**Background**

A builder of small CNC lathes wants to sell them with automatic loading and will buy under a yearly framework contract. It needs a floor-standing light gantry loader that brings blanks from a store beside the lathe, changes them for finished parts through the lathe's roof, and returns the parts to the store.

**Goals**

- 120 loaders a year, at no more than €18,000 each ex works.
- Parts up to 3 kg. First job: aluminium blanks 50 mm in diameter and 60 mm long.
- A store that takes 45 kg and has room for 100 such blanks.
- The spindle waits at most 6 s for a part change, not counting chuck and hatch.
- Placing repeats within 0.2 mm at the chuck.
- Two shifts a day, a part a minute, in coolant mist and chips.
- Nothing falls when power or air fails.

**Constraints**

- Lathe: spindle axis 1,050 mm above the floor, roof at 1,600 mm, roof hatch 600 x 400 mm, chuck face 1,600 mm from the right-hand end. The lathe is already in place and isn't moved.
- Floor: only a concrete patch of 800 x 800 mm beyond the right-hand end, which may be drilled. The other sides stay free.
- Above 400 mm the loader, with all its motion, may take 3.5 m along the lathe, 2.2 m across it and 4.2 m in height.
- Mass up to 700 kg.
- 230 V single phase, 2,000 W; air at 5 to 6 bar.
- Electrical equipment to EN 60204-1. The buyer provides a fenced cell with door switches.
- The maker is a mid-sized automation builder with machining, sheet metal, welding, coating and assembly. Its regular suppliers cover castings, forgings, extrusions, mouldings, gears, heat treatment, electronics and motion components.

---

**How far it has to reach**

The store must stand right of the lathe, so the gripper travels from there to the chuck. I allow 2,470 mm along the beam. At the left end the finger tips reach 1,952 mm from the column's axis, or 1,832 mm past the floor plate's edge; the chuck needs 1,600.

Vertically, the head's centre must come down to 1,050 mm. It must also rise until a downward blank clears the roof: 1,600 + 172 to the finger tips + 46 of blank = 1,818 mm. A stroke of 900, from 982 to 1,882 mm, covers both and leaves 64 mm over the roof.

**One column, and what it gives away**

A portal on two columns would be stiffer. But the brief leaves no floor at the lathe's left end, and a second base and column of about 200 kg would lift an estimated 535 kg past the 700 limit. So one column carries a beam 3,080 long, and six M20 anchors must keep it from tipping; their pull in the concrete is still to be worked out.

The column is 150 x 150 x 6 steel tube, the beam 150 x 180 x 6. Carriage and loaded ram weigh about 800 N. At full reach they bend the beam by 0.3 mm (800 x 1,665³ / 3EI). The column itself bends by 0.8 mrad, which lowers the head by another 1.4 mm, and the pedestal adds a little. That dip repeats, so it is taught out. Sway doesn't: 450 N of drive force bends the column by 0.35 mm at the beam, and that must settle before the blank enters the chuck.

**A short wait for the spindle**

With one gripper, the finished part must go back to the store before a blank can come. Two crossings take 3.3 s and a second trip through the hatch 1.9 s. The change would take 8.7 s before the ram has even reached down to the store.

So the head carries two grippers at right angles on a table tilted 45 degrees. One faces down, the other faces the chuck, and half a turn exchanges them. The estimate is two ram strokes of 832 mm (1.9 s), four short moves at the chuck (1.2 s), a half turn (0.6 s) and two grips (0.4 s): 4.1 s in all.

A servo table could stop anywhere, but only two positions are used. The price aim decides for a bought air cylinder with dampers. A 3 kg part 120 mm long loads it with 3 x 9.81 x 0.154 x sin 45° = 3.2 N m, against 10 N m at 5 bar.

Each gripper has three jaws of 390 N. With friction at 0.15 they hold 175 N. A sprung pusher on one gripper seats the blank in the chuck with up to 37 N.

**A ram light enough for its motor**

The hall allows 4.2 m, so a plain ram will do; a telescope would add a second guide to save height that nobody needs. The ram is aluminium tube, 100 x 100 x 8 and 1,750 long, about 13 kg. Steel with a 5 wall would be twice as stiff but 12 kg heavier, and would leave the motor under 2 m/s² of continuous acceleration where aluminium leaves 5. The pusher's 37 N bends the aluminium ram by 0.1 mm at the chuck.

**Racks for both axes**

A belt on the ram could break between brake and load, so the ram has a rack. The carriage uses the same pinion, module 2 with 25 teeth, and the same size of motor and reducer.

- Carriage: 2.4 N m x 5 x 0.95 / 0.025 m = 456 N, at 1.57 m/s. That gives about 80 kg some 5.6 m/s².
- Ram: a 7:1 reducer gives 638 N at 1.12 m/s, against 415 N of loaded ram. The motor's brake holds 4.5 x 7 / 0.025 = 1,260 N.

Two size 25 rails stand 122 apart on the beam's front. The ram hangs 200 before their seats and pulls the upper pair of blocks with 415 x 200 / 122 = 680 N; one block is rated at 26.5 kN. At full speed the carriage carries 99 J into a 150 J buffer. Slotted motor plates set the mesh, and felt pinions oil both racks, since two shifts in mist wash them dry.

**The store moves, not the gantry**

The gripper also has to reach rows across the lathe's axis. A third axis on the carriage would add mass at the end of the long beam. Instead the tray slides 930 mm on a station beside the column.

Open fingers need 63 mm between blanks. At a pitch of 65 the 540 x 960 mm between the rims holds 8 x 14 = 112 blanks, about 36 kg. A 200 W motor on a 16 x 10 ball screw pushes with 360 N.

Coolant from the parts drains through the bed under the tray. A closed tray would hold up to 10 litres behind its 20 mm rims, so eight 10 mm holes let it down between the blanks, over the left and right sides of the slide's windows. They stay 60 mm clear of the ball screw's axis, and the motor with its plugs reaches out only 46. The controls sit in the closed housing below it, so no cabinet takes up floor.

**Made by saw, laser and welding torch**

At 120 a year, patterns for a cast column and beam wouldn't pay. Frames are sawn tube and laser-cut plate, welded. Flat-bar pads are welded to beam and bed, stress-relieved, then milled with a 3 mm shoulder for each rail, so welding distortion never reaches the guides. Guards and housings are folded sheet. The saddle and the head's brackets are milled aluminium; paired dowels sit in a hole and a slot, which takes up 0.5 mm of pitch error each way.

**Lines that follow the carriage**

Four motor and encoder cables, a signal cable and an air hose climb inside the column and enter a chain behind the beam. The chain is fixed near mid-travel, so 31 links are enough and its bend stays over its gutter. Seven 4 mm hoses and one cable cross a second chain and go down inside the ram; the grippers' lines pass through the hollow table.

**Putting it up beside a lathe that won't move**

The base is levelled on four M16 screws, anchored and grouted. The beam's flange has slots that give 5 mm each way, and a jack bar pushes and pulls it onto the spindle's line. Rails, saddle and drives follow, then the ram from below and the head, built on the bench. Deck, tray station, lines and covers come last. For service, the carriage's hood comes off to the rear and the control plate slides out of the housing's front.

**Check against the brief**

- Price: not costed; it must be, against €18,000, before release. The single column, welded frames, air-driven table and shared drive parts serve it, and nothing needs tooling for 120 a year.
- 3 kg parts: met for the drives (638 N against 415) and for the friction of the grip (175 N against 66). The gripper with the pusher holds at most 24 mm of a part's length, so a long part held level is to be tested. Parts longer than about 120 mm can't clear the roof: the buyer is to be asked for the longest, and the ram needs more stroke if it is over that. Other diameters need other fingers.
- Store: room for 112 blanks against 100, met; 45 kg to be tested.
- Part change: 4.1 s calculated, to be tested. Settling of the sway isn't in it, and may take 1.9 s of the 6.
- 0.2 mm: to be tested. Reducer play is 0.04 mm and tooth play 0.1 mm; sway comes on top. The 20 mm plates between pedestal and column, which stand 120 apart, also give. A 200 mm column would cut its own bending by 59%. Play leaves 0.06 mm for sway and plates; their share must be worked out, and the column widened or the plates stiffened if it is more.
- Two shifts: change, crossings and, at the store, four strokes, a half turn and two grips take about 12 s of each minute, so the pace is met; life in mist and chips is to be tested.
- Nothing falls: the brake holds three times the weight of the loaded ram. Check valves keep the grip. If a hose bursts, springs alone leave 130 N a jaw, 58 N of friction. A 3 kg part weighs 29 N, but the pusher adds up to 37 N, so in that gripper parts over about 2 kg could slip: missed there. Its closing spring must be changed for one that holds twice the 66 N of weight and push, 2 x 66 / (3 x 0.15) = 293 N a jaw. That probably takes a larger, heavier gripper, with which the 64 mm over the roof must be checked again. The table has no brake; only trapped air holds it, so a leak could let it turn: missed too. No loader may go out until the table has a brake that a spring shuts and air opens, good for twice the sum of the part's 3.2 N m and what the heavier gripper adds; room for it is still to be found, and its hold to be tested. Neither change is in the model yet: it still has the weaker spring and its gripper, and a table without a brake.
- Lathe: spindle height (down to 982 mm), reach (1,832) and roof (64 to spare) met. The head needs about 435 x 205 mm of the hatch's 600 x 400, met; where the hatch lies is to be asked.
- Floor patch: 640 x 640 mm of 800 x 800, and nothing reaches beyond that below 585 mm, met.
- Space: 3,110 x 1,930 x 3,756 mm of 3,500 x 2,200 x 4,200, met.
- Mass: 535 kg estimated, to be weighed.
- Supply: motors and 24 V supply are rated at 1,820 W together; the draw with losses could pass 2,000, and is to be worked out over a cycle and tested. If it does, the controller must keep the motors' peaks apart. Air at 5 bar is enough: table and grippers are rated at it.
- EN 60204-1: to be tested.

design.py (build123d, millimetres) builds the pieces and their assembly, and ends with product, the parts list, where each made piece names the folder of its shop programs. Its other words: bodies: what moves as one, the first standing still; joins: how the copies of a body hold; joints: a tree, each at 0 in the pose drawn; stops: copies that meet at the end of a range; loops: pins that close a linkage; couples: gears, screws, belts and cables; springs: their two ends; cables: drawn only; order: each copy with the way it comes from, and how far; show: about six seconds of the product at work; stands: false if it is held, hung or bolted down; mounted: what a wall, door or bench holds; carries: the load of its use; yearly: how many are made in a year; spec: the ratings, loads, sizes and flows of such a product; drives: what moves each axis; tools: tool points with their payload. Part 1 of 6:

FILE: design.py
"""Floor-standing light gantry loader for a small lathe: X carriage, Z ram, swivel head with two grippers, sliding tray."""

import math
from collections import namedtuple
from functools import cache

from build123d import *


Tube = namedtuple("Tube", "w h wall r")
Cut = namedtuple("Cut", "tube length start end", defaults=(0, 0))  # a length of tube and its two mitres
Guide = namedtuple("Guide", "w h waist screw hole head sink high gap wide body flange long steel along across thread deep")
Servo = namedtuple("Servo", "flange length pilot circle screw shaft shaft_l")
Chain = namedtuple("Chain", "links before arc sag")  # all its links, those before the bend, the steps in it, the slant of the last two
Unit = namedtuple("Unit", "w l h plugs x y")
Buffer = namedtuple("Buffer", "d h thread stud")
Dog = namedtuple("Dog", "early late")  # how far it reaches before and beyond the place where the buffer touches

RIGHT, LEFT, BACK, FRONT, UP, DOWN = (1, 0, 0), (-1, 0, 0), (0, 1, 0), (0, -1, 0), (0, 0, 1), (0, 0, -1)

# Fasteners and fits
PITCH = {3: 0.5, 4: 0.7, 5: 0.8, 6: 1, 8: 1.25, 10: 1.5, 16: 2}
CLEAR = {3: 3.4, 4: 4.5, 5: 5.5, 6: 6.6, 8: 9, 10: 11, 16: 17.5}  # ISO 273, medium
COUNTERBORE, HEAD_SINK = {4: 8, 5: 10, 6: 11, 8: 15}, {4: 8, 5: 6, 6: 7, 8: 9}
CAP_HEAD = {3: (5.5, 2.5), 4: (7, 3), 5: (8.5, 4), 6: (10, 5), 8: (13, 6), 10: (16, 8), 16: (24, 14)}  # ISO 4762: head, key
BUTTON_HEAD = {4: (7.6, 2.2, 2.5), 5: (9.5, 2.75, 3), 6: (10.5, 3.3, 4)}  # ISO 7380: head, height, key
SUNK_HEAD = 2.24  # ISO 10642: head over thread
CLINCH = {5: (6.4, 8.7, 2), 6: (8.7, 11, 4)}  # hole, body, height
LEAD_IN, PLAY, CORNER, DRILL_POINT, REAMING_STOCK = 0.5, 0.1, 10, 0.3, 0.2
TIGHT = 0.02  # the hole that holds a dowel is reamed so much under it
DOWEL_SLIDE = 0.5  # the error of pitch, each way, that the slot for a pair's second dowel takes up
LEDGE = 3  # height of the milled shoulder that a rail, block or rack is pushed against
SHEET, THICK_SHEET, BRACKET_T = 1.5, 2, 5  # bent at an inside radius of one thickness, where no other is named

# Base and column
PLATE_T = 20
FLOOR_SIZE, FLOOR_X, ANCHOR_SPAN, ANCHOR_D = 640, 200, 570, 22
ANCHOR_SLIDE, LEVELLING_IN, LEVELLING_L = 10, 40, 25  # each way in y; a levelling screw stands beside each corner anchor
POST = Tube(150, 150, 6, 12)
PEDESTAL_Y, PEDESTAL_TOP = -120, 595
BRACE, RUNG = Tube(70, 50, 3, 6), Tube(40, 40, 3, 6)
KNEE_X, KNEE_Z, STRUT_LEAN, RUNG_Z, UPRIGHT_TOP = 425, 130, 30, 310, 540
VENT_D = 5  # lets the air out of a tube that is welded shut
FOOT_W, FOOT_L, FOOT_Y, FOOT_BOLT_SPAN, FOOT_BOLT_PITCH = 250, 400, -60, 200, 175
FOOT_SEAT_W, FOOT_SEAT_DEEP = 255, 1  # milled into the bracket plate after welding
BRACKET_W, BRACKET_L, BRACKET_RIM = 350, 410, 65  # the part of the bracket plate under the housing
COLUMN_TOP, FLANGE_W, FLANGE_L, FLANGE_BORE = 2050, 275, 300, 120
FLANGE_BOLT_PITCH, FLANGE_BOLT_SPAN, FLANGE_SLIDE = 75, 236, 5
FIXTURE_SPAN, BRACKET_FIXTURE = (200, 170), [(160, -220), (160, 40), (530, -455), (530, -115)]  # holes that hold a welded joint plate while it is faced
JACK_BAR, JACK_GAP, JACK_SPAN, JACK_BAR_SCREW_SPAN, JACK_L = (240, 40, 15), 6, 200, 150, 35
M16_WASHER = (17, 30, 3)  # ISO 7089
SHELF_TOP, SHELF_L, SHELF_HOLE_D, SHELF_HOLE_SPAN, SHELF_HOLE_IN = 1596, 395, 14, 70, 75
DUCT_Z, DUCT_D, DUCT_WALL, DUCT_IN, CABLE_WAY = 740, 60, 3, 15, 50

# Beam: x from the column's axis, heights from the beam's top
BEAM_TOP, BEAM_L, BEAM_X, BEAM = 2500, 3080, -505, Tube(150, 180, 6, 12)
END_PLATE_T, END_SCREW_SPAN = 10, (80, 110)
NECK_HOLE_Z = 110
GUSSET_T, GUSSET_Y, GUSSET_L, GUSSET_TIP, GUSSET_HOLES = 6, 55, 470, 20, [(95, 125, 60), (235, 175, 40), (348, 195, 30)]
RAIL_PITCH = 60
X_GUIDE = Guide(23, 22, 16.6, 6, 7, 11, 9, 40, 5.5, 48, 48, 10, 84, 58, 35, 35, 6, 8)  # size 25 profile rail
X_RAIL_L, X_RAIL_X, X_RAIL_Z = 2820, -630, (-26, -148)
PAD_W, PAD_T = 30, 10
RAIL_PAD_L, RACK_PAD_L = 1440, 1410  # two lengths a seat: the beam is longer than the router, and is moved along once and clocked in
MODULE, PRESSURE_ANGLE, BACKLASH = 2, 20, 0.1
RACK_SIZE, RACK_HOLE_IN, RACK_SINK, RACK_TEETH_A_SCREW = 24, 9, 7, 25
X_RACK_TEETH, X_RACK_BACK, RACK_PAD_W, RACK_PAD_T, RACK_PAD_Z = 450, -56, 20, 20, -62
LUG_T, LUG_W, LUG_L = 25, 40, 88
X_BUFFER, Z_BUFFER, TRAY_BUFFER = Buffer(50, 40, 10, 20), Buffer(40, 30, 8, 16), Buffer(20, 25, 6, 10)  # each takes its axis at full speed
X_DOG, Z_DOG, DOG_W, DOG_H, DOG_SCREW_IN = Dog(110, 30), Dog(60, 25), 12, 10, 12  # a dog begins more than a braking distance before its buffer, and keeps the tube's wall out of the switch's field
DRIP_T, DRIP_Y, DRIP_LIP, DRIP_SCREW_Y, DRIP_SCREW_PITCH = 1, (-122, -40), 6, -52, 340
DRIP_FROM, DRIP_TO = -2040, -560  # the part of the beam that stands over the lathe

# Cable chains
LINK_PITCH, LINK_W, LINK_H, LINK_CHEEK, LINK_BAR, LINK_PIN, LINK_PLAY = 52, 76, 34, 8, 3, 10, 0.2
CABLE_BEND, WIRING_LEVEL, CABLE_RISE_Y, CABLE_DROP, MOTOR_LANE = 3.5, 212, 250, 150, -196  # bend radius in diameters; where cables run
CHAIN_END_L, CHAIN_END_FLOOR, CHAIN_SCREW_AT, CHAIN_SCREW_SPAN = 40, 6, 29, 36
X_CHAIN, X_CHAIN_Y, X_CHAIN_BEND = Chain(31, 11, 6, 7), 158, 203  # fixed near mid-travel and no longer than the stroke needs, so that its bend stays over the gutter
Z_CHAIN = Chain(18, 5.3, 4, 10)  # its end on the carriage stands high enough for the bend to roll on while the buffer gives
Z_CHAIN_AT = (-97, -48, 1525)  # its first pin, on the ram
GUTTER_X, GUTTER_W, GUTTER_H, GUTTER_WINDOW = (-560, 1000), 100, 36, (90, 66)
GUTTER_WINDOW_OFF = 70  # the cables come up through the gutter's floor so far before the chain's fixed end
GUTTER_TOP, GUTTER_SLOPE = 10, (220, 150)  # the rear wall passes under the deck, and slopes off at both ends
GUTTER_SLOT, GUTTER_SLOT_PITCH, GUTTER_SLOT_COUNT, GUTTER_SLOT_LEAN, GUTTER_SLOT_IN = (34, 10), 52, 21, 25, 16
ARM_X, ARM_T, ARM_W, ARM_RISE = (-300, 100, 500, 900), 8, 25, 110

# Trough
TROUGH_FRONT, TROUGH_TOP, TROUGH_H, TROUGH_RETURN, TROUGH_SILL, TROUGH_LAP, TROUGH_BEND = -498, 4, 380, 20, 80, 28, 5
TROUGH_BACK_H, TROUGH_SLOPE_Y, TROUGH_SCREW_PITCH = 194, (-300, -23), 140
WINDOW, WINDOW_PITCH, WINDOW_COUNT, WINDOW_GROUPS, WINDOW_Z = (70, 50), (88, 66), (5, 4), (-1152, -654, 654, 1152), 2
SLOT_H, SLOT_L, SLOT_PITCH, SLOT_ROW, SLOT_Z = 28, (222, 150), 222, 87, -9

RAM_X, RAM_Y, RAM_FOOT = -640, -285, 1480
X_RANGE, Z_RANGE = (-1100, 1370), (-380, 520)
TRAY_Y, TRAY_STROKE = -250, 930  # the stroke brings every row of the tray under the grippers
TRAVEL_LIFT = 310  # the ram rises so far, and by the blank's length, before the carriage crosses the tray guard
DOG_SPEED = 500  # mm/s near the ends of X and Z

# Carriage: x from the ram's axis, heights from the beam's top
COVER_X, COVER_Y, COVER_TOP, COVER_LOW, COVER_BEND, COVER_RETURN, COVER_RIM = (-215, 95), (-450, 220), 286, -190, 15, 50, 25
COVER_NOTCH_Y, ROOF_Y, ROOF_TOP, ROOF_FLANGE, ROOF_SCREW_Y, ROOF_SCREW_Z = -148, -50, 300, 40, (-20, 190), 272
LOUVRE, LOUVRE_PITCH, LOUVRE_COUNT, LOUVRE_LEAN, LOUVRE_AT = (58, 16), 30, 10, 65, (50, 186)
SADDLE_T, SADDLE_LEFT, SADDLE_LOW, SADDLE_TOP, SADDLE_STEPS = 20, -245, -182, 190, [(-165, 18), (-50, 140)]
X_BLOCK_X, MILL_R = (-202, -22), 11
PINION_TEETH, PINION_FACE, PINION_HUB, PINION_HUB_L, PINION_ROOT, PINION_WAY = 25, 26, 36, 13, 0.8, 60
WASHER_D, WASHER_T = 32, 4
KEY, KEY_L, KEY_SEAT, KEYWAY_TO = 6, 28, 3.5, 13.8  # DIN 6885
X_DRIVE_X, Z_DRIVE_Z, X_RATIO, Z_RATIO = -126, 65, 5, 7
GEAR_FLANGE, GEAR_L, GEAR_PILOT, GEAR_CIRCLE, GEAR_SHAFT, GEAR_SHAFT_L, GEAR_SHOULDER = 90, 115, 80, 100, 22, 36, 12  # size 90 planetary reducer
GEAR_JOURNAL, GEAR_CARRIER, GEAR_CARRIER_Z, GEAR_INPUT, GEAR_SUN = 30, 66, (-66, -6), 40, 14
SERVO_750, SERVO_200 = Servo(80, 85, 70, 90, 6, 19, 35), Servo(60, 70, 50, 70, 5, 14, 30)
SERVO_EAR, SERVO_SPIGOT, BRAKE_L, ENCODER_L, PLUG_H, PLUG_IN = 8, 3, 35, 25, 16, 13
MOTOR_PLATE, MOTOR_PLATE_T, MOTOR_SLOT_SPAN, MOTOR_SLIDE = (96, 140), 10, (60, 118), 2
Z_SLOT_X = (-38, -18)  # left of the rack, where a key reaches them with the ram in place
DRIVE_POST_T = 20
FELT_TEETH, FELT_W, FELT_BORE, FELT_COLLAR, FELT_STUD, X_FELT_OFF, Z_FELT_OFF = 17, 14, 12, 16, 10, 64, -56
NIP_X, NIP_Z, NIP_DEEP, NIP_TAB, NIP_SCREW_X, NIP_SCREW_Z = (-157, -90), (-134, -82), 38, 20, (-140, -107), -146  # round the X pinion
Z_NIP_X, Z_NIP_Z, Z_NIP_DEEP, Z_NIP_SCREW_X, Z_NIP_SCREW_Z = (-30, 20), (30, 52), 45, (-20, 12), 46  # over the Z pinion, from its axis
Z_GUIDE = Guide(15, 15, 11, 4, 4.5, 7.5, 5.3, 28, 4.3, 34, 34, 7, 61.4, 39.4, 26, 26, 4, 5)  # size 15 profile rail
Z_BLOCK_SPAN, Z_HOUSING_Z, Z_HOUSING, Z_HOUSING_T = (60, 250), 25, (100, 320), 20  # the blocks leave the Z switch its free zone between them (IEC 60947-5-2)
Z_LEDGE_W = 25
SEAT, SEAT_WINDOW, SEAT_SCREW_SPAN, SEAT_DOWEL_SPAN = (96, 200), (40, 120), (70, 110), 164
SWITCH_D, SWITCH_L, SWITCH_GAP, SWITCH_WAY, X_SWITCH_AT, Z_SWITCH_UP = 8, 70, 2, 20, (56, -120), 125  # M8 x 1 inductive switches, set by their threads
DECK_Z, DECK_RIM, DECK_TAB, DECK_SCREW_X, DECK_SCREW_Z, DECK_WINDOW, DECK_WINDOW_X = 18, 36, (-44, 80), (-30, 18, 66), 42, (100, 72), -30
COVER_SCREW_Y, COVER_STAY_Z, HOOD_TAB, HOOD_SCREW_X = (-98, 170), 150, (-160, 40), (-140, 20)
CHAIN_POST_W, CHAIN_POST_FOOT, CHAIN_POST_H, CHAIN_POST_WINDOW, CHAIN_POST_SCREW_AT, HOSE_LEVEL = 88, 42, 400, (66, 34), (15, 28), 172
CHAIN_SPACER = (60, 20, 15)
VALVE_AT, VALVE_BASE, VALVE, VALVE_PITCH, VALVE_PORT_Y, VALVE_END_AT, VALVE_SCREW_AT = (16, -55), (130, 70, 22), (18, 66, 30), 20, 10, (52, 12), (55, -25)
BOARD_AT, BOARD, BOARD_T, BOARD_SCREW_SPAN, BOARD_LIFT = (30, 60), (100, 80), 1.6, (90, 70), 8
BOARD_PLUGS = {"trunk": (0, 30), "valves": (20, -30), "head": (-20, -30), "Z switch": (-38, 0), "X switch": (38, 0)}
PUMP_AT, PUMP_BASE, PUMP_D, PUMP_H, PUMP_SCREW_SPAN, PUMP_PORT_SPAN = (-110, 65), (64, 96, 8), 60, 100, 80, 24

# Ram: from the middle of its foot
RAM, RAM_L, RAM_CAP, RAM_CAP_T = Tube(100, 100, 8, 10), 1750, 106, 4
Z_RAIL_L, RAM_SKIM, SEAT_RUN_OUT = 1270, 1.5, 15  # the seats of the rails and the rack bar are milled into the welded tube
Z_RACK_TEETH, Z_RACK_BACK, Z_RACK_Y, Z_RACK_TOP = 164, -54, -22, 1498
RACK_BAR, RACK_BAR_L, RACK_BAR_PITCH = (22, 22), 1000, 157
RAM_STOP, RAM_STOP_SCREW_SPAN = (40, 50, 60), (20, 32)
RAM_HOLE_Y, RAM_HOLE_Z, HOSE_WAY = -4, 1514, 25  # the grommet's lip passes before the Z motor plate
GUIDE_Z, GUIDE_LEFT, GUIDE_LEGS_Y, GUIDE_SCREW_Y, GUIDE_SCREW_Z = (1483, 1695), -139, (-32, -3), -15, (1560, 1670)
GUIDE_TIE_Z, GUIDE_TIE_SPAN, GUIDE_TIE_D = (1617, 1675), 52, 8
WRIST_PLATE, WRIST_T, WRIST_SCREW_SPAN, WRIST_WINDOW = (145, 190), 12, (115, 160), 84
M8_WASHER = (8.4, 16, 1.6)  # ISO 7089

# Head: the swivel's frame has z along its axis, and its origin where the grippers' axes cross
HEAD_AT, SWIVEL_TILT = (-40, 0, -118), 45
SWIVEL_BODY, SWIVEL_BASE, SWIVEL_SCREW_SPAN, SWIVEL_BORE, SWIVEL_SHAFT = (150, 100, 46), -56, (96, 56), 20, 35
SWIVEL_GROOVES, SWIVEL_SWITCH_X, SWIVEL_PORT_SPAN, SWIVEL_PORT_Z, DAMPER_SPAN, DAMPER_Z = (-22, -34), 35, 24, -46, 50, -36
DAMPER_D, DAMPER_PITCH, DAMPER_IN, DAMPER_OUT = 14, 1.5, 20, 16
TABLE_D, TABLE_TOP, TABLE_CIRCLE = 77, 10, 55
WEDGE_X, WEDGE_W, WEDGE_LAND, WEDGE_BORE_X, WEDGE_CROSS_AT, WEDGE_CROSS_D = (-53, 50), 80, 3, 10, (12, -30), 16
WEDGE_SCREW_X, WEDGE_SCREW_Y, WEDGE_DOWEL_X, WEDGE_BORE_DEEP = (-4, 32), 28, 14, (46, 20)
HOLDER_SEAT, HOLDER_HALF, HOLDER_TOP, HOLDER_SINK = 64, 73, 72, 33
GRIPPER_D, GRIPPER_H, GRIPPER_BOSS, GRIPPER_CIRCLE, GRIPPER_FLAT, GRIPPER_PORT, GRIPPER_SINK = 76, 44, 30, 62, 36, (7, 22), 7
PISTON_D, PISTON_T, PISTON_STROKE, CYLINDER_FLOOR, WEDGE_HUB, WEDGE_HUB_TOP, JAW_PIN, JAW_PIN_AT, TONGUE_W = 50, 8, 10, 4, 36, 39, 4, (14, 26), 6
JAW_STROKE, JAW_R, JAW_W, JAW_TEE, JAW_FLOOR, JAW_TOP, JAW_ANGLES = 5, (22, 62), 14, (22, 5), 34, 52, (0, 120, 240)
FINGER_R, FINGER_W, FINGER_BASE, FINGER_H, FINGER_TIP, FINGER_ROOT, FINGER_SCREW_R, FINGER_DOWEL_R = (28, 70), 20, 12, 56, 10, 4.5, (47, 57), 33
SERRATION_PITCH, SERRATION_DEEP, SERRATION_COUNT = 2, 0.8, 11
REED, REED_L, REED_ANGLE, REED_Z = 4, 22, 35, 16
PUSHER_D, PUSHER_T, PUSHER_STROKE, PUSHER_SLOT_W, PUSHER_SLOT_R = 112, 3, 10, 24, 19
CUP_D, CUP_L, CUP_SPIGOT, CUP_BORE, STEM_D, STEM_L, SPRING_D, SPRING_WIRE = 22, 32, 18, 14, 8, 25, 28, 2
SPRING_COILS, SPRING_FREE, PUSHER_NOSE, BUSH_D = 5, 48, 4, 10  # the nose leads the disc, which so clears the blanks beside the one it meets
NOZZLE_D, NOZZLE_L, NOZZLE_TIP, NOZZLE_BORE, NOZZLE_JET, NOZZLE_THREAD, NOZZLE_STUD, NOZZLE_RELIEF, NOZZLE_PORT = 10, 30, 5, 3, (2, 12), 6, 10, (4.6, 2), (-30, -20)
HUB_AT, HUB_D, HUB_H = (-26, 14), 20, 44
FITTING_H, ELBOW_OUT, ELBOW_L = 17, 10, 16

# Tray station: from the middle of the housing's underside
STATION_X, HOUSING_W, HOUSING_L, HOUSING_H, HOUSING_LIP = 450, 460, 1500, 245, 20
DOOR, DOOR_LAP, DOOR_AT = (480, 196), 26, (-215, 122)
GASKET_W, GASKET_T, GASKET_GAP, TOP_SEAL_T = 25, 3, 2, 5  # sponge strip under the service cover and round each end pan, thicker between the lips
PAN_FLANGE, PAN_SCREW_IN, PAN_SCREW_SPAN, PAN_SCREW_Z = 23, 13, 380, 210
FAN_SLOT, FAN_SLOT_PITCH, FAN_SLOT_COUNT = (60, 5), 9, 7
FILTER, FILTER_T, FILTER_SCREW_SPAN, MAT, MAT_T, MAT_CORNER, EXIT_AT = 110, 14, 94, 82, 10, 17, (-660, 70)  # the air leaves by the left wall, beside the foremost units
STOP_AT, ISOLATOR_AT, RESET_AT, PANEL_HOLE, PANEL_NECK, PANEL_DEEP = (-605, 170), (-515, 170), (-675, 170), 22, 13, 40  # on the left wall
MAINS_AT, LATHE_SOCKET_AT, PENDANT_SOCKET_AT, AIR_HOLE_AT = (-60, 70), (20, 70), (80, 70), (-30, 160)  # on the rear wall
FAN_AT, FAN, FAN_T, FAN_SCREW_SPAN, AIR_UNIT_AT, AIR_UNIT_SCREW_SPAN, AIR_PORT_OUT = (160, 160), 80, 25, 71.5, (-175, 160), 60, 40
DUMP_VALVE_AT, DUMP_VALVE, DUMP_SCREW_SPAN = (-105, 160), (40, 44, 56), 60
AIR_LEADS = {"hose": (10, (0, 0)), "gauge": (3, (9, 0)), "dump valve": (4, (0, 9))}  # diameter and place in the grommet
GROMMET_HOLE, GROMMET_WALL, GROMMET_LIP, GROMMET_GRIP, BED_HOLE_AT = 32, 4, 3, 1.5, (85, 670)
COLLAR_H, COLLAR_WALL, DRAIN_AT, DRAIN_D, DRAIN_WALL, DRAIN_L = 18, 3, (215, 11), 20, 2, 40
BED_LEADS = {"motor": (7, (-4, -5)), "encoder": (6, (-4, 5)), "rear switch": (3, (7, -3)), "front switch": (3, (7, 3))}  # diameter and place in the grommet
STUD_L, STUD_FLANGE, TERMINAL = 10, (5.5, 1), (4.3, 10, 1)  # earth studs ISO 13918 PT M4 and their ring terminals
FRONT_STUD_AT, REAR_STUD_AT, EARTH_BOLT_AT, DOOR_STUD_AT, LEG_STUD_Z, FRAME_EARTH_AT, FRAME_EARTH_WAY = (-160, 110), (50, 130), (-560, 110), (0, 55), 200, (-60, -172), 24
CONTROL_PLATE, CONTROL_T, CONTROL_Y, CONTROL_SCREW_SPAN, UNIT_EAR, UNIT_PLUG = (400, 500), 6, -472, (376, 470), (14, 3), (14, 12, 10)
UNITS = {
    "X drive": Unit(55, 160, 150, 7, -110, -335), "Z drive": Unit(55, 160, 150, 7, -40, -335), "Tray drive": Unit(45, 160, 150, 7, 25, -335),
    "X braking resistor": Unit(30, 160, 60, 1, -165, -335), "Braking resistor": Unit(30, 160, 60, 1, 90, -335), "Mains filter": Unit(50, 110, 45, 2, 150, -335),
    "Breaker": Unit(36, 85, 75, 2, -110, -530), "Contactor": Unit(45, 85, 85, 3, -50, -530), "Safety relay": Unit(45, 120, 115, 9, 10, -530),
    "Earth bar": Unit(16, 98, 12, 7, -110, -655), "Power supply": Unit(50, 125, 115, 3, 70, -640), "Controller": Unit(60, 220, 120, 9, 145, -585),
}
LEG, LEG_SPAN, FOOT_BAR, FOOT_BAR_SCREW_PITCH = Tube(40, 40, 3, 6), 340, (50, 400), 110
TRACK, BEARER, TRAY_PAD_W, BED_H = 286, Tube(40, 60, 3, 6), 25, 65
BEARER_L, CROSS_LIFT = 1400, 5  # coolant runs round the bearers and under the cross plates to the drain
BED_END_T, BED_END_H, BED_NOTCH, BED_NOTCH_Z, BED_NOTCH_R, BED_EAR = 6, 100, 370, 60, 25, 30
TRAY_GUIDE = Guide(15, 15, 11, 4, 4.5, 7.5, 5.3, 24, 4.3, 47, 32, 8.9, 61.4, 39.4, 30, 38, 5, 8.9)  # size 15, flanged blocks
TRAY_RAIL_L, TRAY_BLOCK_SPAN = 1360, 300
SLIDE, SLIDE_T, SLIDE_WINDOW, SLIDE_WINDOW_SPAN, TRAY_SCREW_SPAN = (360, 400), 15, (190, 120), 200, 160
TRAY, TRAY_T, RIM = (580, 1000), 5, Tube(20, 20, 2, 2)
TRAY_DRAIN_D, TRAY_DRAIN_SPAN = 10, (130, 65)  # four over each of the slide's windows, beside the ball screw and its motor
RIB_D, RIB_WALL, RIB_L, RIB_IN = 20, 3, 280, 15
SCREW_D, SCREW_LEAD, SCREW_HEIGHT, JOURNAL, JOURNAL_L, JOURNAL_THREAD, SCREW_END, SCREW_END_L = 16, 10, 33, 12, 36, 16, 10, 15  # the thread ends under the spacer
NUT_D, NUT_L, NUT_FLANGE, NUT_FLANGE_T, NUT_FLAT, NUT_CIRCLE, NUT_BRACKET, NUT_BRACKET_DROP, NUT_BRACKET_SCREW_SPAN = 28, 47, 48, 10, 40, 38, (64, 40), 28, (44, 22)
BLOCK_T, BLOCK_FOOT, BLOCK_TOWER, BLOCK_ROOT, BLOCK_SCREW_SPAN, BLOCK_DOWEL_SPAN = 20, (116, 26), (70, 77), 6.5, 98, 70
BLOCK_BUFFER_AT, MOTOR_BLOCK_OFF, SHIM_T = (-16, 32), 70, 2
SWITCH_BRACKET, SWITCH_BRACKET_X, SWITCH_BRACKET_SCREW_AT, TRAY_SWITCH_EARLY = (34, 40, 45), 44, (24, 12), 10  # the nut bracket passes the switches side-on
FIXED_BEARING, LOOSE_BEARING, BEARING_W, BEARING_LIP = 28, 26, 8, 23  # 7001 and 6000
CAP_D, CAP_T, CAP_CIRCLE, SPACER_D, SPACER_L, COUPLING_D, COUPLING_L = 50, 4, 38, 16, 6, 30, 35
DRIVE_CROSS_L, IDLE_CROSS_L = 148, 80

GREEN, WHITE = "#8cc63f paint", "#f1f1ec paint"

# Sizes that follow from those above
LEAN = math.radians(STRUT_LEAN)
BRACKET_TOP = PEDESTAL_TOP + PLATE_T
FOOT_SEAT = BRACKET_TOP - FOOT_SEAT_DEEP
COLUMN_LOW = FOOT_SEAT + PLATE_T
NECK_LOW = COLUMN_TOP + 2 * PLATE_T
UPRIGHT_SIDE = POST.w / 2 + BRACE.w
PEDESTAL_CUT = Cut(POST, PEDESTAL_TOP - PLATE_T)
COLUMN_CUT = Cut(POST, COLUMN_TOP - COLUMN_LOW)
NECK_CUT = Cut(POST, BEAM_TOP - BEAM.h - NECK_LOW)
BEAM_CUT = Cut(BEAM, BEAM_L)
UPRIGHT_CUT = Cut(BRACE, UPRIGHT_TOP - PLATE_T)
SILL_CUT = Cut(BRACE, KNEE_X - BRACE.w / 2 - UPRIGHT_SIDE)
KNEE_CUT = Cut(BRACE, KNEE_Z - PLATE_T, 0, STRUT_LEAN / 2)
STRUT_CUT = Cut(BRACE, (PEDESTAL_TOP - KNEE_Z) / math.cos(LEAN), -STRUT_LEAN / 2, -STRUT_LEAN)
RUNG_CUT = Cut(RUNG, KNEE_X - (RUNG_Z - KNEE_Z) * math.tan(LEAN) - BRACE.w / 2 / math.cos(LEAN) - UPRIGHT_SIDE, 0, STRUT_LEAN)
RAM_CUT = Cut(RAM, RAM_L)
LEG_CUT = Cut(LEG, HOUSING_H - SHEET - PAD_T)
BEARER_CUT = Cut(BEARER, BEARER_L)
SHORT_RIM_CUT, LONG_RIM_CUT = (Cut(RIM, side - RIM.w, -45, 45) for side in TRAY)
DUCT_L = STATION_X - HOUSING_W / 2 - POST.w / 2 + DUCT_IN
PAN_HALF, PAN_LOW, PAN_TOP = HOUSING_W / 2 - SHEET - GASKET_GAP, SHEET + GASKET_GAP, HOUSING_H - SHEET - GASKET_GAP

BEAM_FRONT = -BEAM.w / 2
TROUGH_L = BEAM_L + 2 * END_PLATE_T
TOOTH = math.pi * MODULE
PINION_R, FELT_R = MODULE * PINION_TEETH / 2, MODULE * FELT_TEETH / 2
PINION_L = PINION_HUB_L + PINION_FACE
RACK_DEEP = RACK_SIZE - MODULE  # from its back to its pitch line
GEAR_OFF = GEAR_SHOULDER + PINION_L - (PINION_FACE - RACK_SIZE) / 2  # from the reducer's face to the rack's seat
X_RACK_L = X_RACK_TEETH * TOOTH
X_LINE, Z_LINE = X_RACK_BACK - RACK_DEEP, Z_RACK_BACK - RACK_DEEP
X_DRIVE_Z, Z_DRIVE_X = X_LINE - PINION_R, Z_LINE - PINION_R
SADDLE_BACK = BEAM_FRONT - PAD_T - X_GUIDE.high
SADDLE_FRONT, SADDLE_RIGHT = SADDLE_BACK - SADDLE_T, COVER_X[1] - SHEET
SADDLE_MIDDLE = SADDLE_BACK - SADDLE_T / 2
RAM_BACK = RAM.h / 2 - RAM_SKIM
Z_HOUSING_FRONT = RAM_Y + RAM_BACK + Z_GUIDE.high
SEAT_T = SADDLE_FRONT - Z_HOUSING_FRONT - Z_HOUSING_T
Z_GEAR_Y = RAM_Y + Z_RACK_Y + GEAR_OFF
DRIVE_POST_L = SADDLE_FRONT - Z_GEAR_Y
DECK_TOP = DECK_Z + BRACKET_T
Z_MIDDLE = BEAM_TOP + Z_HOUSING_Z - RAM_FOOT  # the Z housing's middle, on the ram
Z_RAIL_MIDDLE, Z_RACK_MIDDLE = Z_MIDDLE - sum(Z_RANGE) / 2, Z_RACK_TOP - Z_RACK_TEETH * TOOTH / 2
Z_STOP_OFF = Z_HOUSING[1] / 2 + Z_BUFFER.h + RAM_STOP[1] / 2
X_CHAIN_RISE, Z_CHAIN_RISE = (LINK_PITCH / math.tan(math.pi / 2 / chain.arc) for chain in (X_CHAIN, Z_CHAIN))
X_CHAIN_AT = (X_CHAIN_BEND - X_CHAIN.before * LINK_PITCH, X_CHAIN_Y, DECK_Z - LINK_H / 2 - X_CHAIN_RISE)
GUTTER_Z = X_CHAIN_AT[2] - LINK_H / 2 - THICK_SHEET
GUTTER_WINDOW_X = X_CHAIN_AT[0] - CHAIN_END_L - GUTTER_WINDOW_OFF
SWIVEL_FACE = SWIVEL_BASE + SWIVEL_BODY[2]
PISTON_TOP = CYLINDER_FLOOR + PISTON_STROKE + PISTON_T
CUP_SHOULDER, BUSH_L = CUP_L - PUSHER_NOSE - PUSHER_T, STEM_L - PUSHER_STROKE
SPRING_L = PUSHER_STROKE + CUP_SHOULDER
SHAFT_END = GEAR_SHOULDER + GEAR_SHAFT_L
LINK_ROOM = LINK_H / 2 + LEAD_IN  # what a link leaves free round each pin
BED_TOP = HOUSING_H + THICK_SHEET
TRAY_RAIL_Z = BED_TOP + BEARER.h + PAD_T
SLIDE_Z = TRAY_RAIL_Z + TRAY_GUIDE.high
CROSS_Z = BED_TOP + CROSS_LIFT
SCREW_Z = CROSS_Z + PAD_T + SCREW_HEIGHT
TRAY_RANGE = (-TRAY_STROKE / 2 - TRAY_Y, TRAY_STROKE / 2 - TRAY_Y)
BLOCK_Y = TRAY_STROKE / 2 + NUT_BRACKET[1] / 2 + TRAY_BUFFER.h  # the bearing blocks' inner faces
MOTOR_BLOCK_Y, TRAY_SWITCH_Y = BLOCK_Y + MOTOR_BLOCK_OFF, BLOCK_Y - TRAY_BUFFER.h - TRAY_SWITCH_EARLY
CAP_SEAT = BLOCK_T + PLAY  # the fixed bearings stand proud of their block, so that the cap clamps them
SHOULDER_Y = BLOCK_Y + CAP_SEAT - 2 * BEARING_W  # the ball thread's two ends

# Tray guard: x and y from the column's axis, heights from its top
GUARD_TOP, GUARD_H, GUARD_BAND, GUARD_X, GUARD_Y, GUARD_LEG, GUARD_JOG_X, GUARD_R = 1472, 587, 270, (-27, 968), (-488, -10), 63, 115, 20
MESH, MESH_PITCH, MESH_FIRST, MESH_FRONT, MESH_SIDE, MESH_BACK = 50, 75, (898, -63), (12, 3), (5, 7), (10, 3)
GUARD_LIP, GUARD_SKIRT, GUARD_FLOOR_RIM, GUARD_SCREW_PITCH, GUARD_SCREW_Z, GUARD_TAB_X = 18, 53, 65, 180, 265, 56
GUARD_TUBE, GUARD_SLIDE = Tube(20, 20, 2, 3), 4  # tubes behind the margins, and slots that take up the weldments' errors
GUARD_MID_Y = sum(GUARD_Y) / 2
GUARD_FLOOR = (GUARD_X[1] - SHEET - STATION_X - HOUSING_W / 2, GUARD_Y[1] - GUARD_Y[0] - 2 * SHEET)
FRONT_TUBE_CUT = Cut(GUARD_TUBE, GUARD_X[1] - GUARD_X[0] - 4 * SHEET)
BACK_TUBE_CUT = Cut(GUARD_TUBE, GUARD_X[1] - GUARD_JOG_X - 4 * SHEET)
LEFT_TUBE_CUT = Cut(GUARD_TUBE, -POST.h / 2 - GUARD_Y[0] - 2 * SHEET - GUARD_TUBE.w)
RIGHT_TUBE_CUT = Cut(GUARD_TUBE, GUARD_FLOOR[1] - 2 * GUARD_TUBE.w)

# ---------------------------------------------------------------- Patterns and features

STAND, HANG = (Align.CENTER, Align.CENTER, Align.MIN), (Align.CENTER, Align.CENTER, Align.MAX)
TO_FRONT, TO_RIGHT = Plane.XZ.location, Plane.YZ.location  # a piece's z that way, its y up
TO_BACK, TO_LEFT, OVER = Rot(0, 0, 180) * TO_FRONT, Rot(0, 0, 180) * TO_RIGHT, Rot(180, 0, 0)

Bore = namedtuple("Bore", "spot kind d depth blind pitch", defaults=(False, None))
HOLE_TABLE = []  # the machined holes of the pieces built so far


def grid(dx, dy, nx=2, ny=2, at=(0, 0)):
    return [(at[0] + (i - (nx - 1) / 2) * dx, at[1] + (j - (ny - 1) / 2) * dy) for i in range(nx) for j in range(ny)]


def ring(d, angles=(45, 135, 225, 315)):
    return [(d / 2 * math.cos(math.radians(a)), d / 2 * math.sin(math.radians(a))) for a in angles]


def facing(way, points):
    """Spots: places on a face, their z pointing out of it."""
    return [Plane(origin=point, z_dir=way).location for point in points]


def on_top(z, points):
    return [Pos(x, y, z) for x, y in points]


def beneath(z, points):
    return [Pos(x, y, z) * OVER for x, y in points]


def lifted(spots, by):
    return [spot * Pos(0, 0, by) for spot in spots]


def behind(spots, thickness):
    """The same holes, seen from the far side of a wall."""
    return [spot * Pos(0, 0, -thickness) * OVER for spot in spots]


def within(places, spots):
    return [place * spot for place in (places if isinstance(places, list) else [places]) for spot in spots]


def seen_from(place, spots):
    return within(place.inverse(), spots)


def span(x0, x1, y0, y1, r=0, mode=Mode.ADD):
    """A rectangle between its edges."""
    with Locations(((x0 + x1) / 2, (y0 + y1) / 2)):
        if r:
            RectangleRounded(x1 - x0, y1 - y0, r, mode=mode)
        else:
            Rectangle(x1 - x0, y1 - y0, mode=mode)


def round_off(sketch, corners, r):
    fillet([sketch.vertices().sort_by_distance((*corner, 0))[0] for corner in corners], r)


def rod(d, z0, z1, mode=Mode.ADD):
    with Locations((0, 0, z0)):
        Cylinder(d / 2, z1 - z0, align=STAND, mode=mode)


def sink(spots, d, depth):
    with Locations(*spots):
        Cylinder(d / 2, depth, align=HANG, mode=Mode.SUBTRACT)


def lead_in(spots, d, size=LEAD_IN):
    with Locations(*spots):
        Cone(d / 2, d / 2 + size, size, align=HANG, mode=Mode.SUBTRACT)


def drill_point(spots, d, depth):
    with Locations(*lifted(spots, -depth)):
        Cone(0, d / 2, DRILL_POINT * d, align=HANG, mode=Mode.SUBTRACT)


def drill(spots, d, depth, blind=False):
    sink(spots, d, depth)
    if blind:
        drill_point(spots, d, depth)
    HOLE_TABLE.extend(Bore(spot, "drill", d, depth, blind) for spot in spots)


def tap(spots, m, depth, blind=False, pitch=None):
    pitch = pitch or PITCH[m]
    sink(spots, m, depth)
    if blind:
        sink(spots, m - pitch, depth + 3 * pitch)
    HOLE_TABLE.extend(Bore(spot, "tap", m, depth, blind, pitch) for spot in spots)


def ream(spots, d, depth, blind=False):
    sink(spots, d, depth)
    lead_in(spots, d)
    if blind:
        drill_point(spots, d - REAMING_STOCK, depth)
    HOLE_TABLE.extend(Bore(spot, "ream", d, depth, blind) for spot in spots)


def dowel_slot(pair, d, depth, blind=True):
    """The first dowel of a pair locates; the second only clocks, in a slot that points at the first."""
    mouth = Plane(pair[1].position, pair[1].position - pair[0].position, Plane(pair[1]).z_dir).location
    for wide, deep, taper in ((d, depth, 0), (d + 2 * LEAD_IN, LEAD_IN, 45)):
        with BuildSketch(Plane(mouth * OVER), mode=Mode.PRIVATE) as slot:
            SlotCenterToCenter(2 * DOWEL_SLIDE, wide)
        extrude(slot.sketch, deep, taper=taper, mode=Mode.SUBTRACT)
    HOLE_TABLE.append(Bore(mouth, "slot", d, depth, blind))


def bore(spots, d, depth, blind=False):
    sink(spots, d, depth)
    lead_in(spots, d)
    HOLE_TABLE.extend(Bore(spot, "bore", d, depth, blind) for spot in spots)


def counterbore(spots, m, depth, seat=None):
    seat = seat or HEAD_SINK[m]
    drill(spots, CLEAR[m], depth)
    sink(spots, COUNTERBORE[m], seat)
    HOLE_TABLE.extend(Bore(spot, "counterbore", COUNTERBORE[m], seat, True) for spot in spots)


def countersink(spots, m, depth):
    sink(spots, CLEAR[m], depth)
    lead_in(spots, CLEAR[m], (SUNK_HEAD * m - CLEAR[m]) / 2)
    HOLE_TABLE.extend(Bore(spot, "countersink", m, depth) for spot in spots)


def sawn(cut):
    """A length of rectangular tube along z, mitred about y."""
    tube = cut.tube
    with BuildPart(mode=Mode.PRIVATE) as length:
        with BuildSketch(Plane.XY.offset(-tube.w)):
            RectangleRounded(tube.w, tube.h, tube.r)
            span(tube.wall - tube.w / 2, tube.w / 2 - tube.wall, tube.wall - tube.h / 2, tube.h / 2 - tube.wall, tube.r - tube.wall, Mode.SUBTRACT)
        extrude(amount=cut.length + 2 * tube.w)
        split(bisect_by=Plane(Rot(0, -cut.start, 0)), keep=Keep.TOP)
        split(bisect_by=Plane(Pos(0, 0, cut.length) * Rot(0, -cut.end, 0)), keep=Keep.BOTTOM)
    return length.part


def vented(cut):
    with BuildPart() as tube:
        add(sawn(cut))
        drill(facing(BACK, [(0, cut.tube.h / 2, cut.length / 2)]), VENT_D, cut.tube.wall)
    return tube.part


def shouldered(length, wide, thick, wall):
    """A bar along x with a milled seat, and a shoulder from y = wall to the nearer edge."""
    with BuildPart(mode=Mode.PRIVATE) as bar:
        with BuildSketch(Plane.YZ):
            span(-wide / 2, wide / 2, 0, thick)
            span(*sorted((wall, math.copysign(wide / 2, wall))), thick, thick + LEDGE)
        extrude(amount=length / 2, both=True)
    return bar.part


def folded(points, t, r=None):
    """The section of a sheet with square bends. The points follow one face, and the metal lies on their left."""
    r, face = r or t, [Vector(point) for point in points]
    ways = [(b - a).normalized() for a, b in zip(face, face[1:])]
    left = [Vector(-way.Y, way.X) * t for way in ways]
    other = [face[0] + left[0], *(p + a + b for p, a, b in zip(face[1:], left, left[1:])), face[-1] + left[-1]]
    with BuildSketch(mode=Mode.PRIVATE) as section:
        Polygon(*face, *other[::-1], align=None)
        for p, q, a, b in zip(face[1:], other[1:], ways, ways[1:]):
            inside, outside = (q, p) if a.cross(b).Z > 0 else (p, q)
            round_off(section, [(inside.X, inside.Y)], r)
            round_off(section, [(outside.X, outside.Y)], r + t)
    return section.sketch


def gear_outline(teeth):
    """An involute spur gear with a tooth on +x."""
    r, angle = MODULE * teeth / 2, math.radians(PRESSURE_ANGLE)
    base, tip, root = r * math.cos(angle), r + MODULE, r - 1.25 * MODULE

    def flank(radius, middle, side):
        roll = math.acos(min(base / radius, 1))
        half = (TOOTH / 2 - BACKLASH) / (2 * r) + math.tan(angle) - angle - math.tan(roll) + roll
        return radius * math.cos(middle + side * half), radius * math.sin(middle + side * half)

    with BuildSketch(mode=Mode.PRIVATE) as outline:
        with BuildLine():
            for k in range(teeth):
                here, following = 2 * math.pi * k / teeth, 2 * math.pi * (k + 1) / teeth
                ThreePointArc(*(flank(radius, here, -1) for radius in (base, r, tip)))
                Line(flank(tip, here, -1), flank(tip, here, 1))
                ThreePointArc(*(flank(radius, here, 1) for radius in (tip, r, base)))
                Polyline(flank(base, here, 1), flank(root, here, 1), flank(root, following, -1), flank(base, following, -1))
        make_face()
    return outline.sketch


def link_angles(chain, travel=0):
    """How far each link has turned, once the chain's far end has travelled so far toward the bend. The last two sag, and give as the bend rolls."""
    first = chain.before - 1 + travel / (2 * LINK_PITCH)
    return [*(min(max((k - first) * 180 / chain.arc, 0), 180) for k in range(chain.links - 2)), 180 + chain.sag, 180 - chain.sag]


def link_places(start, chain):
    """Each link at its eye, and last the chain's far end."""
    places, pin = [], Vector()
    for angle in [*link_angles(chain), 180]:
        places.append(start * Pos(pin) * Rot(0, -angle, 0))
        pin += Vector(LINK_PITCH, 0, 0).rotate(Axis.Y, -angle)
    return places


def meshed(rack, centre, r):
    """A gear at that centre, turned so that its teeth lie in the rack's gaps."""
    at = (rack.inverse() * centre).position
    return rack * Pos(at) * Rot(0, 0, -90 - math.degrees(at.X / r)) * OVER


def rail_holes(length, z):
    return on_top(z, grid(RAIL_PITCH, 0, (length - 20) // RAIL_PITCH + 1, 1))


def block_holes(guide):
    return on_top(guide.high, grid(guide.along, guide.across))


def dog_holes(dog, z):
    return on_top(z, grid(sum(dog) - 2 * DOG_SCREW_IN, 0, 2, 1))


def dog_middles(dog, travel):
    """Where the axis stands when its switch is over the middle of each dog."""
    return travel[0] + (dog.early - dog.late) / 2, travel[1] - (dog.early - dog.late) / 2


def rack_holes(teeth, z):
    return on_top(z, grid(RACK_TEETH_A_SCREW * TOOTH, 0, teeth // RACK_TEETH_A_SCREW, 1, (teeth * TOOTH / 2, RACK_HOLE_IN - RACK_DEEP)))


# ---------------------------------------------------------------- Datums, and the holes that two pieces share

GANTRY = Pos(0, 0, BEAM_TOP)
CARRIAGE = Pos(RAM_X, 0, BEAM_TOP)
RAM_AT = Pos(RAM_X, RAM_Y, RAM_FOOT)
STATION = Pos(STATION_X, RAM_Y, BRACKET_TOP)
GUARD_AT = Pos(0, 0, GUARD_TOP)

FLOOR_AT = Pos(FLOOR_X, PEDESTAL_Y, 0)
LEVELLING_SCREWS = grid(ANCHOR_SPAN, ANCHOR_SPAN - 2 * LEVELLING_IN)
BRACKET_AT, FOOT_AT, COLUMN_AT = Pos(0, 0, PEDESTAL_TOP), Pos(0, FOOT_Y, FOOT_SEAT), Pos(0, 0, COLUMN_LOW)
FOOT_BOLTS = on_top(FOOT_SEAT, grid(FOOT_BOLT_SPAN, FOOT_BOLT_PITCH, 2, 3, (0, FOOT_Y)))
FLANGE_BOLTS = grid(FLANGE_BOLT_PITCH, FLANGE_BOLT_SPAN, 4, 2)
COLUMN_HEAD_AT, BEAM_FLANGE_AT = Pos(0, 0, COLUMN_TOP), Pos(0, 0, COLUMN_TOP + PLATE_T)
JACK_BAR_AT = BEAM_FLANGE_AT * Pos(0, FLANGE_L / 2 + JACK_GAP, 0) * TO_BACK
JACK_BAR_SCREWS, PUSH_SCREWS, PULL_SCREW = grid(JACK_BAR_SCREW_SPAN, 0, 2, 1, (0, -PLATE_T / 2)), grid(JACK_SPAN, 0, 2, 1, (0, PLATE_T / 2)), [(0, PLATE_T / 2)]

BEAM_AT = GANTRY * Pos(BEAM_X - BEAM_L / 2, 0, -BEAM.h / 2) * TO_RIGHT
END_PLATES = [GANTRY * Pos(BEAM_X + side * BEAM_L / 2, 0, -BEAM.h / 2) * turn for side, turn in ((-1, TO_LEFT), (1, TO_RIGHT))]
X_RAILS = [GANTRY * Pos(X_RAIL_X, BEAM_FRONT - PAD_T, z) * TO_FRONT for z in X_RAIL_Z]
X_BLOCKS = [CARRIAGE * Pos(x, BEAM_FRONT - PAD_T, z) * TO_FRONT for x in X_BLOCK_X for z in X_RAIL_Z]
X_RACK = GANTRY * Pos(X_RAIL_X + X_RACK_L / 2, BEAM_FRONT - RACK_PAD_T, X_LINE) * TO_FRONT * Rot(0, 0, 180)
RAIL_PADS = within(X_RAILS, on_top(-PAD_T, grid(RAIL_PAD_L, 0, 2, 1, (RAIL_PAD_L - X_RAIL_L / 2, 0))))
RACK_PADS = [GANTRY * Pos(X_RAIL_X + side * X_RACK_L / 4, BEAM_FRONT, RACK_PAD_Z) * TO_FRONT for side in (1, -1)]
X_BUFFERS = within(CARRIAGE, [*facing(LEFT, [(SADDLE_LEFT, SADDLE_MIDDLE, X_DRIVE_Z)]), *facing(RIGHT, [(SADDLE_RIGHT, SADDLE_MIDDLE, X_DRIVE_Z)])])
STOP_LUGS = [CARRIAGE * Pos(SADDLE_LEFT + X_RANGE[0] - X_BUFFER.h, SADDLE_MIDDLE, X_DRIVE_Z) * TO_RIGHT,
             CARRIAGE * Pos(SADDLE_RIGHT + X_RANGE[1] + X_BUFFER.h, SADDLE_MIDDLE, X_DRIVE_Z) * TO_RIGHT * OVER]
X_DOGS = [CARRIAGE * Pos(X_SWITCH_AT[0] + x, BEAM_FRONT, X_SWITCH_AT[1]) * TO_FRONT for x in dog_middles(X_DOG, X_RANGE)]
DRIP_AT = GANTRY * Pos((DRIP_FROM + DRIP_TO) / 2, 0, -BEAM.h)
DRIP_SCREWS = beneath(0, grid(DRIP_SCREW_PITCH, 0, 5, 1, (0, DRIP_SCREW_Y)))
TROUGH_AT = GANTRY * Pos(BEAM_X, TROUGH_FRONT, TROUGH_TOP - TROUGH_H / 2)
TROUGH_ENDS = {side: GANTRY * Pos(BEAM_X + side * TROUGH_L / 2, 0, 0) for side in (-1, 1)}
TROUGH_SCREWS = {side: facing(FRONT, [(side * (TROUGH_L - TROUGH_LAP - 2) / 2, 0, k * TROUGH_SCREW_PITCH) for k in (-1, 0, 1)]) for side in (-1, 1)}

X_LINKS = link_places(GANTRY * Pos(X_CHAIN_AT), X_CHAIN)
Z_LINKS = link_places(RAM_AT * Plane(Z_CHAIN_AT, UP, BACK).location, Z_CHAIN)
PIN_END_HOLES, EYE_END_HOLES = (beneath(-LINK_H / 2, grid(0, CHAIN_SCREW_SPAN, 1, 2, (side * CHAIN_SCREW_AT, 0))) for side in (-1, 1))
GUTTER_AT = GANTRY * Pos(0, X_CHAIN_Y, GUTTER_Z)

SADDLE_AT = CARRIAGE * Pos(0, SADDLE_BACK, 0) * TO_FRONT
X_GEAR = CARRIAGE * Pos(X_DRIVE_X, SADDLE_FRONT, X_DRIVE_Z) * TO_BACK

Z_PLATE_AT = CARRIAGE * Pos(Z_DRIVE_X, Z_GEAR_Y, Z_DRIVE_Z) * TO_FRONT
Z_GEAR = Z_PLATE_AT * Rot(0, 0, 90)  # its plugs point left
Z_SLOTS = [(x, side * MOTOR_SLOT_SPAN[1] / 2) for x in Z_SLOT_X for side in (-1, 1)]
Z_NIP_SCREWS = on_top(MOTOR_PLATE_T, [(x, Z_NIP_SCREW_Z) for x in Z_NIP_SCREW_X])
X_MOTOR, Z_MOTOR = lifted([X_GEAR, Z_GEAR], -GEAR_L)
DRIVE_POSTS = [CARRIAGE * Pos(Z_DRIVE_X, SADDLE_FRONT - DRIVE_POST_L / 2, Z_DRIVE_Z + (side * MOTOR_SLOT_SPAN[1] - DRIVE_POST_T) / 2) for side in (-1, 1)]
SEAT_AT = CARRIAGE * Pos(0, SADDLE_FRONT, Z_HOUSING_Z) * TO_FRONT
Z_HOUSING_AT = SEAT_AT * Pos(0, 0, SEAT_T)
Z_BUFFERS = [*facing(BACK, [(0, Z_HOUSING[1] / 2, Z_HOUSING_T / 2)]), *facing(FRONT, [(0, -Z_HOUSING[1] / 2, Z_HOUSING_T / 2)])]
Z_RAILS = [RAM_AT * Plane((side * Z_BLOCK_SPAN[0] / 2, RAM_BACK, Z_RAIL_MIDDLE), UP, BACK).location for side in (-1, 1)]
Z_BLOCKS = [RAM_AT * Plane((x, RAM_BACK, Z_MIDDLE + z), UP, BACK).location for x, z in grid(*Z_BLOCK_SPAN)]
Z_RACK = RAM_AT * Plane((Z_LINE, Z_RACK_Y, Z_RACK_TOP), DOWN, BACK).location
RACK_BAR_X = RAM_SKIM - (RAM.w + RACK_BAR[0]) / 2
RACK_BAR_AT = RAM_AT * Pos(RACK_BAR_X, Z_RACK_Y + LEDGE - RACK_BAR[1] / 2, Z_RACK_MIDDLE)
RACK_BAR_SCREWS = facing(LEFT, [(-RACK_BAR[0] / 2, 0, k * RACK_BAR_PITCH) for k in range(-3, 4)])
RAM_STOPS = [Pos(0, RAM.h / 2, z) * TO_BACK for z in (Z_MIDDLE + Z_STOP_OFF - Z_RANGE[0], Z_MIDDLE - Z_STOP_OFF - Z_RANGE[1])]
Z_DOGS = [Plane((0, RAM.h / 2, Z_MIDDLE + Z_SWITCH_UP - z), UP, BACK).location for z in dog_middles(Z_DOG, Z_RANGE)]
GUIDE_SCREWS = facing(LEFT, [(-RAM.w / 2, GUIDE_SCREW_Y, z) for z in GUIDE_SCREW_Z])
RAM_CAP_SCREWS = grid(RAM.w - RAM.wall, RAM.h / 2)
RAM_HOLE = facing(LEFT, [(-RAM.w / 2, RAM_HOLE_Y, RAM_HOLE_Z)])
OUTPUTS = [meshed(X_RACK, X_GEAR, PINION_R), meshed(Z_RACK, Z_GEAR, PINION_R)]
KEY_AT = Plane((GEAR_SHAFT / 2 - KEY_SEAT, 0, GEAR_SHOULDER + GEAR_SHAFT_L / 2), UP, RIGHT).location
FELT_AXLES = [CARRIAGE * Pos(X_DRIVE_X + X_FELT_OFF, SADDLE_BACK, X_LINE - FELT_R) * TO_BACK, Z_PLATE_AT * Pos(PINION_R - FELT_R, Z_FELT_OFF, MOTOR_PLATE_T)]
NIP_SCREWS = facing(BACK, [(x, SADDLE_BACK, NIP_SCREW_Z) for x in NIP_SCREW_X])
DECK_SCREWS = facing(BACK, [(x, SADDLE_BACK, DECK_SCREW_Z) for x in DECK_SCREW_X])
COVER_SCREWS = {way: facing(way, [(x, y, DECK_SCREW_Z) for y in COVER_SCREW_Y]) for way, x in zip((LEFT, RIGHT), COVER_X)}
ROOF_SCREWS = {way: facing(way, [(x, y, ROOF_SCREW_Z) for y in ROOF_SCREW_Y]) for way, x in zip((LEFT, RIGHT), COVER_X)}
HOOD_SCREWS = facing(BACK, [(x, COVER_Y[1], DECK_SCREW_Z) for x in HOOD_SCREW_X])
COVER_STAY = facing(RIGHT, [(COVER_X[1], SADDLE_MIDDLE, COVER_STAY_Z)])
CHAIN_SPACER_AT = Z_LINKS[-1] * Pos(CHAIN_SCREW_AT, 0, -LINK_H / 2) * OVER * Rot(0, 0, 90)
CHAIN_SPACER_SCREWS = within(Z_LINKS[-1], lifted(EYE_END_HOLES, CHAIN_SPACER[2] + BRACKET_T))
CHAIN_POST_AT = CARRIAGE * Pos(Z_CHAIN_AT[0], CHAIN_SPACER_SCREWS[0].position.Y, Z_DRIVE_Z + (MOTOR_SLOT_SPAN[1] + DRIVE_POST_T) / 2)
CHAIN_POST_SCREWS = on_top(0, [(side * CHAIN_POST_SCREW_AT[0], -CHAIN_POST_SCREW_AT[1]) for side in (-1, 1)])
VALVES, PUMP, BOARD_SEAT = on_top(DECK_TOP, [VALVE_AT, PUMP_AT, BOARD_AT])
VALVE_SCREWS = [(side * VALVE_SCREW_AT[0], side * VALVE_SCREW_AT[1]) for side in (1, -1)]
VALVE_PORTS = grid(VALVE_PITCH, 2 * VALVE_PORT_Y, 4, 2)[:-1]
PUMP_SCREWS = grid(0, PUMP_SCREW_SPAN, 1, 2)

WRIST_AT = RAM_AT * Pos(0, 0, -2 * WRIST_T)
WRIST_DOWELS = grid(0, WRIST_SCREW_SPAN[1], 1, 2)
WEDGE_AT = WRIST_AT * Pos(0, WEDGE_W / 2, 0) * TO_FRONT
WEDGE_SCREWS = [(x, side * WEDGE_SCREW_Y) for x in WEDGE_SCREW_X for side in (1, -1)]
WEDGE_DOWELS = grid(0, 2 * WEDGE_SCREW_Y, 1, 2, (WEDGE_DOWEL_X, 0))
NOZZLE_SPOT = facing(LEFT, [(-WRIST_PLATE[0] / 2, NOZZLE_PORT[1], WRIST_T / 2)])
SWIVEL = RAM_AT * Pos(HEAD_AT) * Rot(0, SWIVEL_TILT, 0) * OVER
SWIVEL_DOWELS = grid(SWIVEL_SCREW_SPAN[0], 0, 2, 1)
SWIVEL_PORTS = facing(FRONT, [(side * SWIVEL_PORT_SPAN / 2, -SWIVEL_BODY[1] / 2, SWIVEL_PORT_Z) for side in (-1, 1)])
SWIVEL_REEDS = [Plane((side * SWIVEL_SWITCH_X, SWIVEL_BODY[1] / 2, z), RIGHT, BACK).location for side, z in zip((-1, 1), SWIVEL_GROOVES)]
DAMPERS = facing(RIGHT, [(SWIVEL_BODY[0] / 2, side * DAMPER_SPAN / 2, DAMPER_Z) for side in (-1, 1)])
HOSE_KNEE = (HEAD_AT[0] - WEDGE_BORE_X) * math.sqrt(2)  # where the wedge's upright bore meets the swivel's axis
HOLDER_AT = SWIVEL * Pos(0, GRIPPER_D / 2, 0) * TO_FRONT
TABLE_SCREWS, TABLE_DOWELS = ring(TABLE_CIRCLE, (90, 270)), ring(TABLE_CIRCLE, (0, 180))
GRIPPERS = [SWIVEL * Rot(0, 0, turn) * Rot(0, SWIVEL_TILT, 0) * Pos(0, 0, HOLDER_SEAT) * Rot(0, 0, 180) for turn in (0, 180)]
GRIPPER_SCREWS, GRIPPER_DOWELS = ring(GRIPPER_CIRCLE, (60, 180, 300)), ring(GRIPPER_CIRCLE, (90, 270))
